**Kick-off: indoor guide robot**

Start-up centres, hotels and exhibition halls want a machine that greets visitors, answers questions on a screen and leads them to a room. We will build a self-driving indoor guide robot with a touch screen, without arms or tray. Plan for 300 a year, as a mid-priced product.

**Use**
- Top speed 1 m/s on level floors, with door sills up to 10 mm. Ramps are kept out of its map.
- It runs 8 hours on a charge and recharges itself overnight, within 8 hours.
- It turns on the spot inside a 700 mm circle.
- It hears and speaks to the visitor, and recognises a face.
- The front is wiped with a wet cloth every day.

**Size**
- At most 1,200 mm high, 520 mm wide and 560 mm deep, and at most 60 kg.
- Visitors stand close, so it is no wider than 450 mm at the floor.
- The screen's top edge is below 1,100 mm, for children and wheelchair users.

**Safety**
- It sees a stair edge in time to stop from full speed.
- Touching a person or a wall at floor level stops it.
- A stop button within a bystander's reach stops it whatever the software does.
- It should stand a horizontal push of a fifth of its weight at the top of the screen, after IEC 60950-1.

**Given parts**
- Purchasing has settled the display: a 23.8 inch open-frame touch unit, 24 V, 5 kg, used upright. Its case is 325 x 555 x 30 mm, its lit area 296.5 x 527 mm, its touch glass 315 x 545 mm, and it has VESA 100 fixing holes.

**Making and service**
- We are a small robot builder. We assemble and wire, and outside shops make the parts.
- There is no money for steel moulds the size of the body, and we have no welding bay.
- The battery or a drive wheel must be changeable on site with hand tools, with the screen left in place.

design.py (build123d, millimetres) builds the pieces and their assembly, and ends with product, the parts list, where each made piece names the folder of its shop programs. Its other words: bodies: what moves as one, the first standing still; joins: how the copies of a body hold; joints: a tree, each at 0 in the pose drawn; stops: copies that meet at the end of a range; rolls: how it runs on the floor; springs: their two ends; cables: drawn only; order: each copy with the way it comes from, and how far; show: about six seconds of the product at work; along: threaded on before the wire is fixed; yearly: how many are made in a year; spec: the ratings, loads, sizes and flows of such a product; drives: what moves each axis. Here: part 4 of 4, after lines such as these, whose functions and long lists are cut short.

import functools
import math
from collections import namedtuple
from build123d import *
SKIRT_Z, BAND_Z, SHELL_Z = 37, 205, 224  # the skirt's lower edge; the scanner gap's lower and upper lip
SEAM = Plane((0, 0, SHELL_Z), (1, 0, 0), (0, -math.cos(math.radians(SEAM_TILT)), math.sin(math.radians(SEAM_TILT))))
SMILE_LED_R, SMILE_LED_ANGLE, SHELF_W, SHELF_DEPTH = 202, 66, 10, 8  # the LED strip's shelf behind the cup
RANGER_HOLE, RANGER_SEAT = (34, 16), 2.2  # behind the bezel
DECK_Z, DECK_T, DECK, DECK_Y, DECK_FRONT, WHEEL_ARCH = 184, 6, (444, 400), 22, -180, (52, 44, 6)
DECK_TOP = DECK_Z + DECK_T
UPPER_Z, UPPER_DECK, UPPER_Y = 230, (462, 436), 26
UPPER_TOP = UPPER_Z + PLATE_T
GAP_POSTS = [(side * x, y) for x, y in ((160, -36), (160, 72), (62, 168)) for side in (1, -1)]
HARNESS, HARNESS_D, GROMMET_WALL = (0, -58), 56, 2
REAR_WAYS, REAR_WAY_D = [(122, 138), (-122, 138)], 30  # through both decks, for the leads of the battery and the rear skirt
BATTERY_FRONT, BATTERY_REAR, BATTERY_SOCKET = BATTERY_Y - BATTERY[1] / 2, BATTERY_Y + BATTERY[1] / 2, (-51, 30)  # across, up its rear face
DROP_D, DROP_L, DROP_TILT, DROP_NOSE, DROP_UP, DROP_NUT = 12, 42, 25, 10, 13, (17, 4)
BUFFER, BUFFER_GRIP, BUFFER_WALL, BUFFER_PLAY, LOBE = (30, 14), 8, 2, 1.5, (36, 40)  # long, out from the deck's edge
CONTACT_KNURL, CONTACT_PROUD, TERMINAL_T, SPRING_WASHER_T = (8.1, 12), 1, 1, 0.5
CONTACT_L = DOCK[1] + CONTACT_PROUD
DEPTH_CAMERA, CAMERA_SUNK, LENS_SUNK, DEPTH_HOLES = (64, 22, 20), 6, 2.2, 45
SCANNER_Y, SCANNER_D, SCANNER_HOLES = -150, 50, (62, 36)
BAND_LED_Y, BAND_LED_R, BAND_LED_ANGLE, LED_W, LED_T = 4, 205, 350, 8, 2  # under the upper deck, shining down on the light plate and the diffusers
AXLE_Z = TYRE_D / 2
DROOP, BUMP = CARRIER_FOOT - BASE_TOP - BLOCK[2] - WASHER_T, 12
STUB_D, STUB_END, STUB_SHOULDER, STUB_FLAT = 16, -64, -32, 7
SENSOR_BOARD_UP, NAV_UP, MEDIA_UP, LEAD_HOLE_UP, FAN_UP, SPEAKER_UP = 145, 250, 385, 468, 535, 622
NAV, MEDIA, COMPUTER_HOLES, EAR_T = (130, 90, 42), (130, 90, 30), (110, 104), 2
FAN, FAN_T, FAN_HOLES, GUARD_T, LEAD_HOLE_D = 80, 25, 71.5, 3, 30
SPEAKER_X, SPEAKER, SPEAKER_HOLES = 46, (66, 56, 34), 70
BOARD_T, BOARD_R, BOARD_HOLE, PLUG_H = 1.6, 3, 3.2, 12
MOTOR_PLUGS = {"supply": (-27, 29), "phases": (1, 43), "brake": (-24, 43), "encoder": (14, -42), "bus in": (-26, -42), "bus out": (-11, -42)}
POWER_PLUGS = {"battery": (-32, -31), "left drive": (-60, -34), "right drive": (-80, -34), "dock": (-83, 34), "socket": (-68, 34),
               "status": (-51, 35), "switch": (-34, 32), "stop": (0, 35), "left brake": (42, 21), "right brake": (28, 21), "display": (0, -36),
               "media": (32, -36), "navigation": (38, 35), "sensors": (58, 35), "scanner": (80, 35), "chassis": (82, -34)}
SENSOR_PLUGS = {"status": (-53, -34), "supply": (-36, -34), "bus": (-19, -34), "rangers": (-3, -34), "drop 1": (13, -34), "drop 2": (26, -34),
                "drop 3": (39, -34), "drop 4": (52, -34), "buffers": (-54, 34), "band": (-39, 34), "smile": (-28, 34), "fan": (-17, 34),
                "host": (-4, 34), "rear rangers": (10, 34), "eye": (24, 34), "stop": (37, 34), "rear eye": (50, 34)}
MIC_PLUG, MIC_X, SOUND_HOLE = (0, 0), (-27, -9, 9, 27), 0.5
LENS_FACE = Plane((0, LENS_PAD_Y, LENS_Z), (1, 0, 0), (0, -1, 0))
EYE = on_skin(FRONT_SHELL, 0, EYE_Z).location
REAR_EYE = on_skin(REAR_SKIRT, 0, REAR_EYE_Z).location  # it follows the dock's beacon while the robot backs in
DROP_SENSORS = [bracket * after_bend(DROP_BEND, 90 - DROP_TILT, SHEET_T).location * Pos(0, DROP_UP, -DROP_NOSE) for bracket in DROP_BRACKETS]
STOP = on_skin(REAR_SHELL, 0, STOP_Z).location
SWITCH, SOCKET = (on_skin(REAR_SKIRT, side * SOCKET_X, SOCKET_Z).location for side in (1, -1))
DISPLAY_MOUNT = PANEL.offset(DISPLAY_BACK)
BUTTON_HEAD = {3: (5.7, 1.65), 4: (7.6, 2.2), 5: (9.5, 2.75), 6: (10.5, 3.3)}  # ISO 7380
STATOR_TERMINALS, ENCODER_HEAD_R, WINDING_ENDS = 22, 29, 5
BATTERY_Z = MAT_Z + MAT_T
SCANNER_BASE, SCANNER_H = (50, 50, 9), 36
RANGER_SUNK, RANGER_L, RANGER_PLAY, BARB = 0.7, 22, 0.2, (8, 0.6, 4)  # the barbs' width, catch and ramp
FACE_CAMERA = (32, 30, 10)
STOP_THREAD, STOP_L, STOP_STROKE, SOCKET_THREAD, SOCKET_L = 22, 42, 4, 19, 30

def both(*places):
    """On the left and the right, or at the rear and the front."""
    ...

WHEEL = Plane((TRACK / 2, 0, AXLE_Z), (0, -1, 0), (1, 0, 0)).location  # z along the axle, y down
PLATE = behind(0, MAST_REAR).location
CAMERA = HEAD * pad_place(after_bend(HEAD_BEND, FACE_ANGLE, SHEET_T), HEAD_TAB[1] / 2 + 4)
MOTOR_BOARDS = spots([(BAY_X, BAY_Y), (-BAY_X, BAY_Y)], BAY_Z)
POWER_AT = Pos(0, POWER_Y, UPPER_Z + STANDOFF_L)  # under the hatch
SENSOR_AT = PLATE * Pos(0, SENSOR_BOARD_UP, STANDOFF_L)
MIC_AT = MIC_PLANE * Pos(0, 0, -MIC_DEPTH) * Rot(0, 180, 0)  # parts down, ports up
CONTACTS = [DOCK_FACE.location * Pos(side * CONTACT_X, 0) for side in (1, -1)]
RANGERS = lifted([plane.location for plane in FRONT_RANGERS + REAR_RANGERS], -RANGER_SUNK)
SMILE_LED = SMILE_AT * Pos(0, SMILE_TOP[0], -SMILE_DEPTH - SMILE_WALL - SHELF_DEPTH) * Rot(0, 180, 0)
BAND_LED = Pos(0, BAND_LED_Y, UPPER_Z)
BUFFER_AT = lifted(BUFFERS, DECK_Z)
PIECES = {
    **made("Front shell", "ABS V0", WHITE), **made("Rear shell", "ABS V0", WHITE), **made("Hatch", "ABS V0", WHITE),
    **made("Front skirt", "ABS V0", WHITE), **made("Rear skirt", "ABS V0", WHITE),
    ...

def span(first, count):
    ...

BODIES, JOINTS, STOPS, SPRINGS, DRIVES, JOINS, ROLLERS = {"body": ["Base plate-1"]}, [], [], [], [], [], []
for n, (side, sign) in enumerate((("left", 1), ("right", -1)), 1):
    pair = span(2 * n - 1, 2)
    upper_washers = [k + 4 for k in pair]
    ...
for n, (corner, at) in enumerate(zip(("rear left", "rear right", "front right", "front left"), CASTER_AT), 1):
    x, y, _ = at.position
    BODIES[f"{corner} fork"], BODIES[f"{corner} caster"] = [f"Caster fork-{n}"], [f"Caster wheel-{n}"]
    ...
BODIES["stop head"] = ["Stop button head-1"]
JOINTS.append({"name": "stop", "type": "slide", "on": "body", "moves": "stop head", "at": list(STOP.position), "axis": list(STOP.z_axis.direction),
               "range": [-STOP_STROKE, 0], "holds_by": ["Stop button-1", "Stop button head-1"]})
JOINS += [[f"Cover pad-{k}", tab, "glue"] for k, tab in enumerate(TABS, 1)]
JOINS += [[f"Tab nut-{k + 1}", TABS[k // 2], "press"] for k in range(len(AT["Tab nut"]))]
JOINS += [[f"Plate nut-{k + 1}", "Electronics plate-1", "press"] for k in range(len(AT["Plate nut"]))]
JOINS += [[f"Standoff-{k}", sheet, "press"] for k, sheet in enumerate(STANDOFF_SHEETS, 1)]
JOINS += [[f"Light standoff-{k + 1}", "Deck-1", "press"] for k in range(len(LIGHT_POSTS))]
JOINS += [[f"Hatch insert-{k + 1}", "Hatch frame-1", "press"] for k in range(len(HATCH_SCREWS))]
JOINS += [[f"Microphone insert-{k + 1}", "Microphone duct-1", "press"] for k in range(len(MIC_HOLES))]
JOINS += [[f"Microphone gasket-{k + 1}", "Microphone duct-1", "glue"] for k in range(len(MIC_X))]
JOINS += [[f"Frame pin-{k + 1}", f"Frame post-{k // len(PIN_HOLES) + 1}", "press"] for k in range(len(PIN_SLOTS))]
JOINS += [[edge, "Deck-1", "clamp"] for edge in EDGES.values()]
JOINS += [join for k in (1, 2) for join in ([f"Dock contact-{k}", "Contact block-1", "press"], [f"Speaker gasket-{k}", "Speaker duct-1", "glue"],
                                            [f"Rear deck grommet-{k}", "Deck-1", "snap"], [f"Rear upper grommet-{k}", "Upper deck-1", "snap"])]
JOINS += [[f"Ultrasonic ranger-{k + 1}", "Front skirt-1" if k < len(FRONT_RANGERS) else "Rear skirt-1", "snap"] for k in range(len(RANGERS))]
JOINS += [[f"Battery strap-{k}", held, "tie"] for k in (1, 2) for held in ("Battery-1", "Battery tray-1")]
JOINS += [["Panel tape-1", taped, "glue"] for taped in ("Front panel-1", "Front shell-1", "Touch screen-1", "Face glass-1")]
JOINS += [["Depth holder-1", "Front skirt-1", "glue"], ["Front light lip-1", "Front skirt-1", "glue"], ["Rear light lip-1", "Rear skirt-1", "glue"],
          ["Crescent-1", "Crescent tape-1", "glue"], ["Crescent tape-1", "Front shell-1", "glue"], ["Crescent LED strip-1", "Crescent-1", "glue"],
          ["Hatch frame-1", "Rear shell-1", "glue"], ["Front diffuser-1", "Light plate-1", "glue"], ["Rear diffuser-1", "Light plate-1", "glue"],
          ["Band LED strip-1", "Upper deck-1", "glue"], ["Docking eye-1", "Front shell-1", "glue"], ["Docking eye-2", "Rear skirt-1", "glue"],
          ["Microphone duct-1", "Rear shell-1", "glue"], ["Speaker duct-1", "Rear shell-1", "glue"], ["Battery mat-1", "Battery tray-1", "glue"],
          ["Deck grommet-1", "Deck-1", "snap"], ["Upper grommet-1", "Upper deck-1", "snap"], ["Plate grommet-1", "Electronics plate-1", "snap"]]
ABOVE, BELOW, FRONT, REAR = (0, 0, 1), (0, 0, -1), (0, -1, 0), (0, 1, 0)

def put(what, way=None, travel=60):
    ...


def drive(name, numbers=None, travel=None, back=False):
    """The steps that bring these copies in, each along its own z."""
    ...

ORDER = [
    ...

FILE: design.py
    put("@front cover", SEAM.z_dir, 300), *drive("Bracket screw"), *drive("Cover screw", span(1, 6)),
    put("@rear cover", REAR, 280), *drive("Cover screw", span(7, 6)),
    put("Hatch-1", -SEAM.z_dir, 40), *drive("Hatch screw"),
]


# ---------------------------------------------------------------- cables
INWARD, OUTWARD = (-1, 0, 0), (1, 0, 0)


def stop_at(place, point, way=None, body="body"):
    """A point of a cable, and the way that it runs there, both given in that place's coordinates."""
    frame = Plane(place)
    spot = [body, [round(v, 1) for v in frame.from_local_coords(point)]]
    return spot + [[round(v, 3) for v in (frame.from_local_coords(way) - frame.origin).normalized()]] if way else spot


def via(point, way=None):
    return stop_at(Location(), point, way)


def aft(point, way=None):
    """Behind the electronics plate: across as seen from the rear, up the seam, out from the plate."""
    return stop_at(PLATE, point, way)


def plug(board, spot, leaving=False):
    return stop_at(board, (*spot, BOARD_T + PLUG_H), ABOVE if leaving else BELOW)


def under_plate(x):
    """Rearward between the posts, under the electronics plate."""
    return via((x, 70, 264), REAR)


def harness(x, y, across, low=DECK_Z - 5):
    """Up through both decks, at its own place in the bundle, and on to the rear."""
    return [*[via((HARNESS[0] + x, HARNESS[1] + y, z), ABOVE) for z in (low, UPPER_TOP + 3)], via((x, HARNESS[1] + y + 22, 260), REAR), under_plate(across)]


def rear_way(side, x, y, low=DECK_Z - 5):
    """Up through both decks, on the left (1) or the right (-1)."""
    return [via((side * REAR_WAYS[0][0] + x, REAR_WAYS[0][1] + y, z), ABOVE) for z in (low, UPPER_TOP + 3)]


def skirt_loop(side, z):
    """Slack beside the battery, so that a lead is plugged in with the rear skirt 150 off its seat."""
    return [via((side * 74, 150, z), FRONT), via((side * 74, 80, z), FRONT), via((side * 91, 62, z), (side, 0, 0)), via((side * 108, 80, z), REAR),
            via((side * 110, 112, z + 2), (0.1 * side, 1, 0.2))]


def to_sensor_board(name):
    """From below, over the board and down into its plug."""
    x, y = SENSOR_PLUGS[name]
    return [*[aft((x, SENSOR_BOARD_UP - 50, 60), (0, 1, 0.1))][:y > 0], aft((x, SENSOR_BOARD_UP + y - 22, 52), REAR), plug(SENSOR_AT, (x, y))]


def from_power_board(name):
    return plug(POWER_AT, POWER_PLUGS[name], leaving=True)


def to_power_board(name, way, reach=18):
    """Level over the board in that direction, and down into its plug."""
    end = Vector(*POWER_PLUGS[name], BOARD_T + PLUG_H + reach) - Vector(way).normalized() * reach
    return [stop_at(POWER_AT, end, way), plug(POWER_AT, POWER_PLUGS[name])]


def to_port(computer_up, along, high, lane):
    """Up the side of the plate and into a computer's port."""
    return [aft((lane, computer_up + along - 26, high), REAR), aft((NAV[0] / 2, computer_up + along, high), (-1, 0, 0))]


def ranger_end(number, end, leaving):
    """Each ranger has a bus socket in either end."""
    return stop_at(RANGERS[number - 1], (end * (RANGER_HOLE[0] / 2 - RANGER_PLAY), 0, 6 - RANGER_L), (end if leaving else -end, 0, 0))


def buffer_end(number, end, leaving):
    """The switching edges' leads are under the deck."""
    return stop_at(BUFFER_AT[number - 1], (end * 8, -BUFFER_GRIP, -BUFFER_WALL), (0, -1, -0.3) if leaving else (0, 1, 0.3))


def drop_tail(number):
    return stop_at(DROP_SENSORS[number - 1], (0, 0, DROP_L), ABOVE)


def cable(diameter, finish, *through):
    return {"d": diameter, "finish": f"{finish} rubber", "through": list(through)}


def wheel_cables(n, side, sign):
    """Phases and encoder leave through the hollow axle, and hang in a loop for the suspension's travel."""
    wheel, board, body = both(WHEEL)[n - 1], MOTOR_BOARDS[n - 1], f"{side} carrier"
    axle = lambda x: [stop_at(wheel, (x, STATOR_TERMINALS, -6.5), (0, -1, 0), body), stop_at(wheel, (x, 13, -6.5), (0, -1, 0), body),
                      stop_at(wheel, (x, 0, -19.5), (0, 0, -1), body), stop_at(wheel, (x, 0, STUB_END), (0, 0, -1), body)]
    encoder_x = board.position.X + MOTOR_PLUGS["encoder"][0]
    return [cable(4, "black", *axle(sign * 1.8), via((sign * 73, -18, AXLE_Z + 6), (0, -1, 0.9)), via((sign * 74, -30, 130), (0, -0.2, 1)),
                  via((sign * 67, -51, 152), (-0.6 * sign, -1, 0)), plug(board, MOTOR_PLUGS["phases"])),
            cable(3, "grey", *axle(-sign * 2), via((sign * 77, -14, AXLE_Z - 5), FRONT), via((sign * 80, -50, 116), (0, -0.7, 1)),
                  via(((sign * 80 + encoder_x) / 2, -122, 152), (0.02 * (encoder_x - sign * 80), -1, 0)), plug(board, MOTOR_PLUGS["encoder"]))]


# Supply rails:
#   24 V battery rail: pack, 25.2 V nominal, 20 A fuse on the power board; charged at 29.4 V, 4 A, in about 7 hours, from the dock contacts or
#     the socket, through diodes.
#   24 V switched rail: from the battery rail through a 5 A fuse and the power switch; feeds the display (0.9 A), the screen computer with
#     its amplifier (1.2 A at full volume), both converters (1 A) and the stop loop.
#   24 V stop loop: from the switched rail through the stop button's first contact, and through relay K2, which is shut only while no charger
#     feeds the socket and the sensor board's RUN line is high. It feeds K1's coil and the motor boards' brake relays, and charges the drive
#     rail through 10 ohm before K1 closes, 0.2 s later.
#   RUN, 5 V, in the status cable: comparators on the sensor board drop it, with no program, if an edge is pressed, if a chain's 8k2 end resistor
#     is lost, if a drop sensor sees no floor or is unplugged, or if the controller's heartbeat ends (it hangs, or a motor board falls silent).
#   24 V drive rail: from the battery rail through relay K1, 16 A; 2 x 4.5 A rated, 2 x 8 A for a second at peak torque.
#   12 V rail: converter on the power board, 3 A; the navigation computer, and the sensor board with the LED strips, fan and drop sensors.
#   5 V rail: converter on the power board, 3 A; the laser scanner. The sensor board makes its own 5 V for the rangers and the docking eyes.
#   Ground: the battery's minus, tied to the chassis at one point, by a lead from the power board to a screw of the upper deck.
# Drivers and inputs:
#   each wheel motor: its motor board, by a three-core phase cable; its Hall sensors and encoder: the same board, by an eight-core cable.
#   motor boards: CAN from the sensor board; the terminator's jumper is closed on the right-hand one. The bridges hold the wheels.
#   brakes: two relays on each motor board, by a lead from the stop loop. When the loop is dead (stop, RUN low, switch-off, flat pack, charger in)
#     they part the motor from its bridge and short its windings, whatever K1 does: the robot stops, and can be pushed slowly. Like others with
#     hub motors it has no holding brake, and is for level floors: on a 1:12 ramp it would roll at about 0.3 m/s, so ramps are barred in its map.
#   rangers: sensor board, an RS485 chain for each skirt. Switching edges: a chain at front and left, one at rear and right. Drop sensors, docking eyes,
#     the stop button's second contact: a cable each to the sensor board, which also reads the dock, socket, switched and drive voltages.
#   fan and LED strips: switched outputs of the sensor board, which talks to the navigation computer over a serial line.
#   scanner and depth camera: navigation computer, USB. Display, face camera, microphones, speakers: screen computer. The computers share Ethernet.
#   touch glass: its controller in the display, and from there the screen computer, by a USB lead beside the video cable.
# Each duty on the power board and on the sensor board has its own kind of plug. The leads of the rear shell are plugged in through the hatch.
# Every cable ends in a keyed plug or a ring terminal, and is tied to the plate or post beside it; plugs and ties aren't drawn
LEFT_BOARD, RIGHT_BOARD = MOTOR_BOARDS
MEDIA_TOP = MEDIA_UP + MEDIA[1] / 2
STOP_TERMINAL = STOP_THREAD / 2 - 1.5
CABLES = [
    *wheel_cables(1, "left", 1), *wheel_cables(2, "right", -1),
    cable(7, "red", via((BATTERY_SOCKET[0], BATTERY_REAR, BATTERY_Z + BATTERY_SOCKET[1]), REAR), via((-79, 194, 144), (-1, 0, 0.2)),
          via((-111, 162, 153), (-0.55, -1, 0.5)), *rear_way(-1, 4, -4), via((-118, 134, 258), ABOVE), via((-92, 131, 286), (1, -0.15, 0)),
          *to_power_board("battery", (1, -0.15, 0), 26)),
    cable(5, "red", plug(LEFT_BOARD, MOTOR_PLUGS["supply"], True), *harness(-3, 14, -44), *to_power_board("left drive", (-0.4, 1, 0))),
    cable(5, "red", plug(RIGHT_BOARD, MOTOR_PLUGS["supply"], True), *harness(-14, 10, -58), *to_power_board("right drive", (-0.6, 1, 0))),
    cable(3, "yellow", plug(LEFT_BOARD, MOTOR_PLUGS["brake"], True), *harness(16, 10, 44), via((46, 120, 282), REAR), *to_power_board("left brake", REAR)),
    cable(3, "yellow", plug(RIGHT_BOARD, MOTOR_PLUGS["brake"], True), *harness(-19, 0, 16), via((18, 120, 282), REAR), *to_power_board("right brake", REAR)),
    *[cable(3, colour, stop_at(contact, (0, -6, -CONTACT_L - TERMINAL_T), FRONT), via((contact.position.X - 14, 224, 61), (-1, 0.3, 0)),
            via((-58, 236, 62), (-1, 0.5, 0.2)), via((-74, 244, 90), (-0.1, 0, 1)), via((-86, 212, 156), (-0.4, -1, 0.4)),
            via((-114, 168, 164), (-0.5, -1, 0.2)), *rear_way(-1, lane, 8),
            via((-118, 152, 266), (0.4, 0.6, 1)), *to_power_board("dock", (1, 1, 0), 14))
      for contact, colour, lane in zip(CONTACTS, ("red", "black"), (-1, -5))],
    cable(4.5, "red", stop_at(SOCKET, (0, 0, -SOCKET_L), BELOW), *skirt_loop(-1, 158), *rear_way(-1, 7, 4), via((-110, 148, 268), (0.5, 0.5, 1)),
          *to_power_board("socket", (1, 0.9, 0), 22)),
    cable(4, "red", stop_at(SWITCH, (0, 0, -SOCKET_L), BELOW), *skirt_loop(1, 158), *rear_way(1, -6, 5), via((92, 146, 286), (-1, 0.25, 0)),
          *to_power_board("switch", (-1, 0.3, 0), 24)),
    cable(4, "yellow", from_power_board("stop"), aft((-30, 170, 84), (-0.2, 1, -0.2)), aft((-52, 280, 60), REAR), aft((-56, 460, 52), REAR),
          aft((-88, 590, 26), REAR), aft((-86, 665, 22), (0.2, 1, 0)), stop_at(STOP, (-STOP_TERMINAL, 0, 10 - STOP_L), OUTWARD)),
    cable(4.5, "red", from_power_board("display"), via((2, 100, 277), FRONT), via((8, 72, 266), FRONT), aft((-16, 84, -24), (-0.1, 1, 0)),
          aft((-20, 350, -24), REAR), stop_at(DISPLAY_MOUNT.location, (16, -14, 0), ABOVE)),
    cable(4, "red", from_power_board("navigation"), aft((20, 110, 100), (1, 0.6, -0.3)), aft((82, 150, 48), (0.3, 1, -0.6)), *to_port(NAV_UP, -30, 32, 88)),
    cable(4, "red", from_power_board("media"), aft((0, 82, 64), (1, 0.3, 0)), aft((92, 140, 52), (0.4, 1, -0.2)), aft((104, 260, 30), REAR),
          *to_port(MEDIA_UP, -30, 14, 100)),
    cable(4, "red", from_power_board("sensors"), via((48, 166, 279), (-0.4, -1, 0.1)), *to_sensor_board("supply")),
    cable(3, "grey", from_power_board("status"), via((-30, 180, 280), (1, -0.4, 0)), via((32, 146, 280), (1, -0.7, 0.1)), *to_sensor_board("status")),
    cable(3, "black", from_power_board("chassis"), via((120, 100, 280), (1, -0.6, 0)), via((*GAP_POSTS[2], UPPER_TOP + BUTTON_HEAD[6][1]), BELOW)),
    cable(3, "red", via((8, SCANNER_Y + SCANNER_BASE[1] / 2, DECK_TOP + 5), REAR), via((8, -76, DECK_TOP + 5), REAR), *harness(8, -2, 58, BAND_Z + 8),
          via((66, 120, 280), REAR), *to_power_board("scanner", (0.2, 1, 0))),
    cable(3.5, "blue", via((-6, SCANNER_Y + SCANNER_BASE[1] / 2, DECK_TOP + 5), REAR), via((-6, -76, DECK_TOP + 5), REAR), *harness(-6, -2, -34, BAND_Z + 8),
          aft((76, 90, 22), (0.5, 1, 0)), *to_port(NAV_UP, -12, 12, 88)),
    # Slack under the deck, so that the depth camera is plugged in with the front skirt 150 off its seat.
    cable(3.5, "blue", stop_at(LENS_FACE.location, (-24, -DEPTH_CAMERA[1] / 2, -16), FRONT), via((-44, -192, 158), (-1, 0.4, 0)),
          via((-120, -162, 162), (-1, 0.3, 0)), via((-136, -144, 162), REAR), via((-118, -128, 162), OUTWARD), via((-30, -106, 162), (0.5, 1, 0)),
          *harness(-14, -14, -50), aft((86, 96, 26), (0.4, 1, 0)), *to_port(NAV_UP, 6, 22, 95)),
    cable(3, "green", plug(LEFT_BOARD, MOTOR_PLUGS["bus in"], True), via((24, -112, 156), (-0.2, 1, 0.1)), *harness(14, -12, 24), *to_sensor_board("bus")),
    cable(3, "green", plug(LEFT_BOARD, MOTOR_PLUGS["bus out"], True), via((-18, -140, 152), INWARD), plug(RIGHT_BOARD, MOTOR_PLUGS["bus in"])),
    cable(3, "white", ranger_end(1, 1, True), via((152, -128, 146), (-1, 0.1, 0.2)), via((112, -134, 158), (-1, -0.6, 0.2)), via((62, -164, 162), INWARD),
          via((42, -140, 162), (0.3, 1, 0)), via((70, -96, 162), REAR), via((44, -66, 162), (-1, 0.3, 0.1)), *harness(20, 0, 6), *to_sensor_board("rangers")),
    cable(3, "white", ranger_end(1, -1, True), ranger_end(2, 1, False)),
    cable(3, "white", ranger_end(2, -1, True), ranger_end(3, 1, False)),
    cable(3, "white", ranger_end(4, -1, True), via((156, 160, 130), (-0.5, -1, -0.3)), via((122, 128, 118), (-1, -0.6, 0)), via((108, 84, 120), FRONT),
          via((92, 62, 122), INWARD), via((76, 80, 130), (0, 1, 0.3)), via((100, 116, 148), (1, 1, 0.7)), *rear_way(1, 0, -7),
          via((98, 131, 282), (-1, 0.1, 0.1)), via((20, 138, 282), INWARD), *to_sensor_board("rear rangers")),
    cable(3, "white", ranger_end(4, 1, True), via((70, 246, 130), (-1, 0.3, 0)), ranger_end(5, -1, False)),
    cable(3, "white", ranger_end(5, 1, True), via((-66, 252, 130), (-1, -0.3, 0)), ranger_end(6, -1, False)),
    cable(2.5, "black", buffer_end(8, 1, True), via((182, -60, 175), FRONT), via((182, -98, 175), (-0.4, -1, 0)), via((146, -126, 175), (-1, -0.7, 0)),
          buffer_end(1, -1, False)),
    cable(2.5, "black", buffer_end(9, 1, True), via((-182, 64, 175), REAR), via((-180, 104, 175), (0.3, 1, 0)), via((-138, 170, 175), (0.8, 1, 0)),
          buffer_end(5, -1, False)),
    cable(2.5, "black", buffer_end(1, 1, True), via((106, -156, 175), (-1, -0.45, 0)), buffer_end(2, -1, False)),
    cable(2.5, "black", buffer_end(2, 1, True), via((0, -146, 175), INWARD), buffer_end(3, -1, False)),
    cable(2.5, "black", buffer_end(3, 1, True), via((-106, -156, 175), (-1, 0.45, 0)), buffer_end(4, -1, False)),
    cable(2.5, "black", buffer_end(4, 1, True), via((-80, -116, 172), (1, 0.4, -0.1)), via((-16, -86, 168), (1, 0.5, 0)), *harness(0, -18, 52), *to_sensor_board("buffers")),
    cable(2.5, "black", buffer_end(5, 1, True), via((-66, 216, 179), (1, 0.3, 0)), buffer_end(6, -1, False)),
    cable(2.5, "black", buffer_end(6, 1, True), via((66, 216, 179), (1, -0.3, 0)), buffer_end(7, -1, False)),
    cable(2.5, "black", buffer_end(7, 1, True), via((124, 170, 166), FRONT), *rear_way(1, 1, 8), via((100, 144, 280), (-1, -0.1, 0.2)), *to_sensor_board("buffers")),
    *[cable(3, "black", drop_tail(n), via((side * 48, -50, 276), REAR), under_plate(across), *to_sensor_board(f"drop {n}")) for n, side, across in ((1, 1, -6), (2, -1, -24))],
    cable(3, "black", drop_tail(3), via((100, 152, 148), (0.8, -0.8, 0.4)), *rear_way(1, 7, -3), via((104, 134, 278), INWARD),
          via((-14, 134, 280), INWARD), *to_sensor_board("drop 3")),
    cable(3, "black", drop_tail(4), via((-100, 152, 146), (-0.8, -0.8, 0.4)), *rear_way(-1, -7, -3), via((-104, 134, 276), OUTWARD),
          via((-72, 134, 278), OUTWARD), *to_sensor_board("drop 4")),
    cable(2.5, "grey", stop_at(REAR_EYE, (0, 0, -22), BELOW), via((30, 222, 126), (1, -0.8, 0.4)), via((66, 184, 144), (0.5, -1, 0.2)), *skirt_loop(1, 146),
          *rear_way(1, -7, -2), via((92, 138, 288), INWARD), via((-22, 140, 284), INWARD), *to_sensor_board("rear eye")),
    cable(2.5, "blue", stop_at(BAND_LED, (20, BAND_LED_R - LED_W / 2, -LED_T), (0.6, -1, -0.5)), via((70, 184, 218), (1, -0.4, 0)), via((112, 152, 214), (1, -0.6, 0)),
          *rear_way(1, 6, 4, UPPER_Z - 2), via((104, 140, 274), (-1, 0, 0.2)), *to_sensor_board("band")),
    cable(2.5, "white", stop_at(SMILE_LED, (0, -SMILE_LED_R - LED_W / 2, -LED_T / 2), FRONT), via((6, -130, 268), REAR), via((50, -50, 290), REAR),
          via((24, 20, 268), (-0.2, 1, -0.2)), under_plate(32), *to_sensor_board("smile")),
    cable(2.5, "grey", stop_at(EYE, (0, 0, -22), BELOW), via((-16, -130, 262), REAR), via((-40, -60, 292), REAR), via((-20, 20, 268), (0.1, 1, -0.2)),
          under_plate(-16), *to_sensor_board("eye")),
    cable(2.5, "black", plug(SENSOR_AT, SENSOR_PLUGS["fan"], True), aft((-30, 215, 58), REAR), aft((-46, 440, 48), REAR),
          aft((-FAN / 4, FAN_UP - FAN / 2, 16), REAR)),
    cable(3, "yellow", plug(SENSOR_AT, SENSOR_PLUGS["stop"], True), aft((48, 215, 58), REAR), aft((56, 460, 52), REAR), aft((88, 590, 26), REAR),
          aft((86, 665, 22), (-0.2, 1, 0)), stop_at(STOP, (STOP_TERMINAL, 0, 10 - STOP_L), INWARD)),
    cable(3, "grey", plug(SENSOR_AT, SENSOR_PLUGS["host"], True), aft((-4, 191, 42), REAR), aft((0, NAV_UP - NAV[1] / 2, 38), (0, 1, -0.4))),
    cable(5, "blue", aft((NAV[0] / 2, NAV_UP + 28, 20), OUTWARD), aft((92, 320, 20), REAR), aft((NAV[0] / 2, MEDIA_UP - 8, 20), INWARD)),
    cable(5, "black", aft((0, MEDIA_TOP, 23), REAR), aft((0, LEAD_HOLE_UP - 4, 0), BELOW), stop_at(DISPLAY_MOUNT.location, (0, 12, 0), ABOVE)),
    cable(3, "blue", aft((-8, MEDIA_TOP, 23), REAR), aft((-8, LEAD_HOLE_UP + 4, 0), BELOW), stop_at(DISPLAY_MOUNT.location, (20, 12, 0), ABOVE)),
    *[cable(2.5, colour, aft((x, MEDIA_TOP, 23), REAR), aft((x - 50, 510, 34), (-0.5, 1, 0)), aft((x - 66, 590, 16), REAR), aft((x - 62, 680, 12), (0.4, 1, 0)),
            aft((pins - 10, 786, 7), (0.3, 1, -0.1)), aft((pins, 810, -24), BELOW), stop_at(MIC_AT, (MIC_PLUG[0] - pins, MIC_PLUG[1], BOARD_T + 6), BELOW))
      for colour, x, pins in (("grey", -28, -1.5), ("red", -24, 1.5))],
    cable(3, "blue", aft((8, MEDIA_TOP, 23), REAR), aft((8, LEAD_HOLE_UP + 4, 0), BELOW), aft((6, 510, -26), REAR), aft((6, 690, -30), REAR),
          stop_at(CAMERA, (0, FACE_CAMERA[1] / 2, FACE_CAMERA[2] / 2), FRONT)),
    *[cable(2.5, "red", aft((side * 56, MEDIA_TOP, 20), REAR), aft((side * 66, 520, 18), REAR),
            aft((side * 66, SPEAKER_UP - SPEAKER[1] / 2, 18), REAR)) for side in (1, -1)],
]

SWIVELS = [joint["name"] for joint in JOINTS if joint["name"].endswith("swivel")]

product = {
    "name": "Indoor guide service robot",
    "yearly": 300,
    "pieces": PIECES,
    "bodies": BODIES,
    "joins": JOINS,
    "joints": JOINTS,
    "stops": STOPS,
    "springs": SPRINGS,
    "drives": DRIVES,
    "rolls": {"along": [0, -1, 0], "wheels": ROLLERS},
    "cables": CABLES,
    "order": ORDER,
    "show": [{"light": True, "seconds": 0.5},
             {"move": {"roll": 700}, "seconds": 2.2},
             {"move": {**{swivel: 180 for swivel in SWIVELS}, "left suspension": BUMP, "right suspension": BUMP}, "seconds": 0.7},
             {"move": {"left suspension": 0, "right suspension": 0}, "seconds": 0.4},
             {"move": {"roll": 0}, "seconds": 2.2}],
    # The watts are a day's mean; with both wheels at their rated torque it draws 270
    "spec": {"size": [470, 504, 1071], "grams": 54000, "volts": 24, "watts": 55, "run_hours": 8, "mates": [["Display bracket-1", "VESA 100"]],
             "loads": [{"joint": f"{side} wheel", "newton_metres": 10} for side in ("left", "right")]},
}
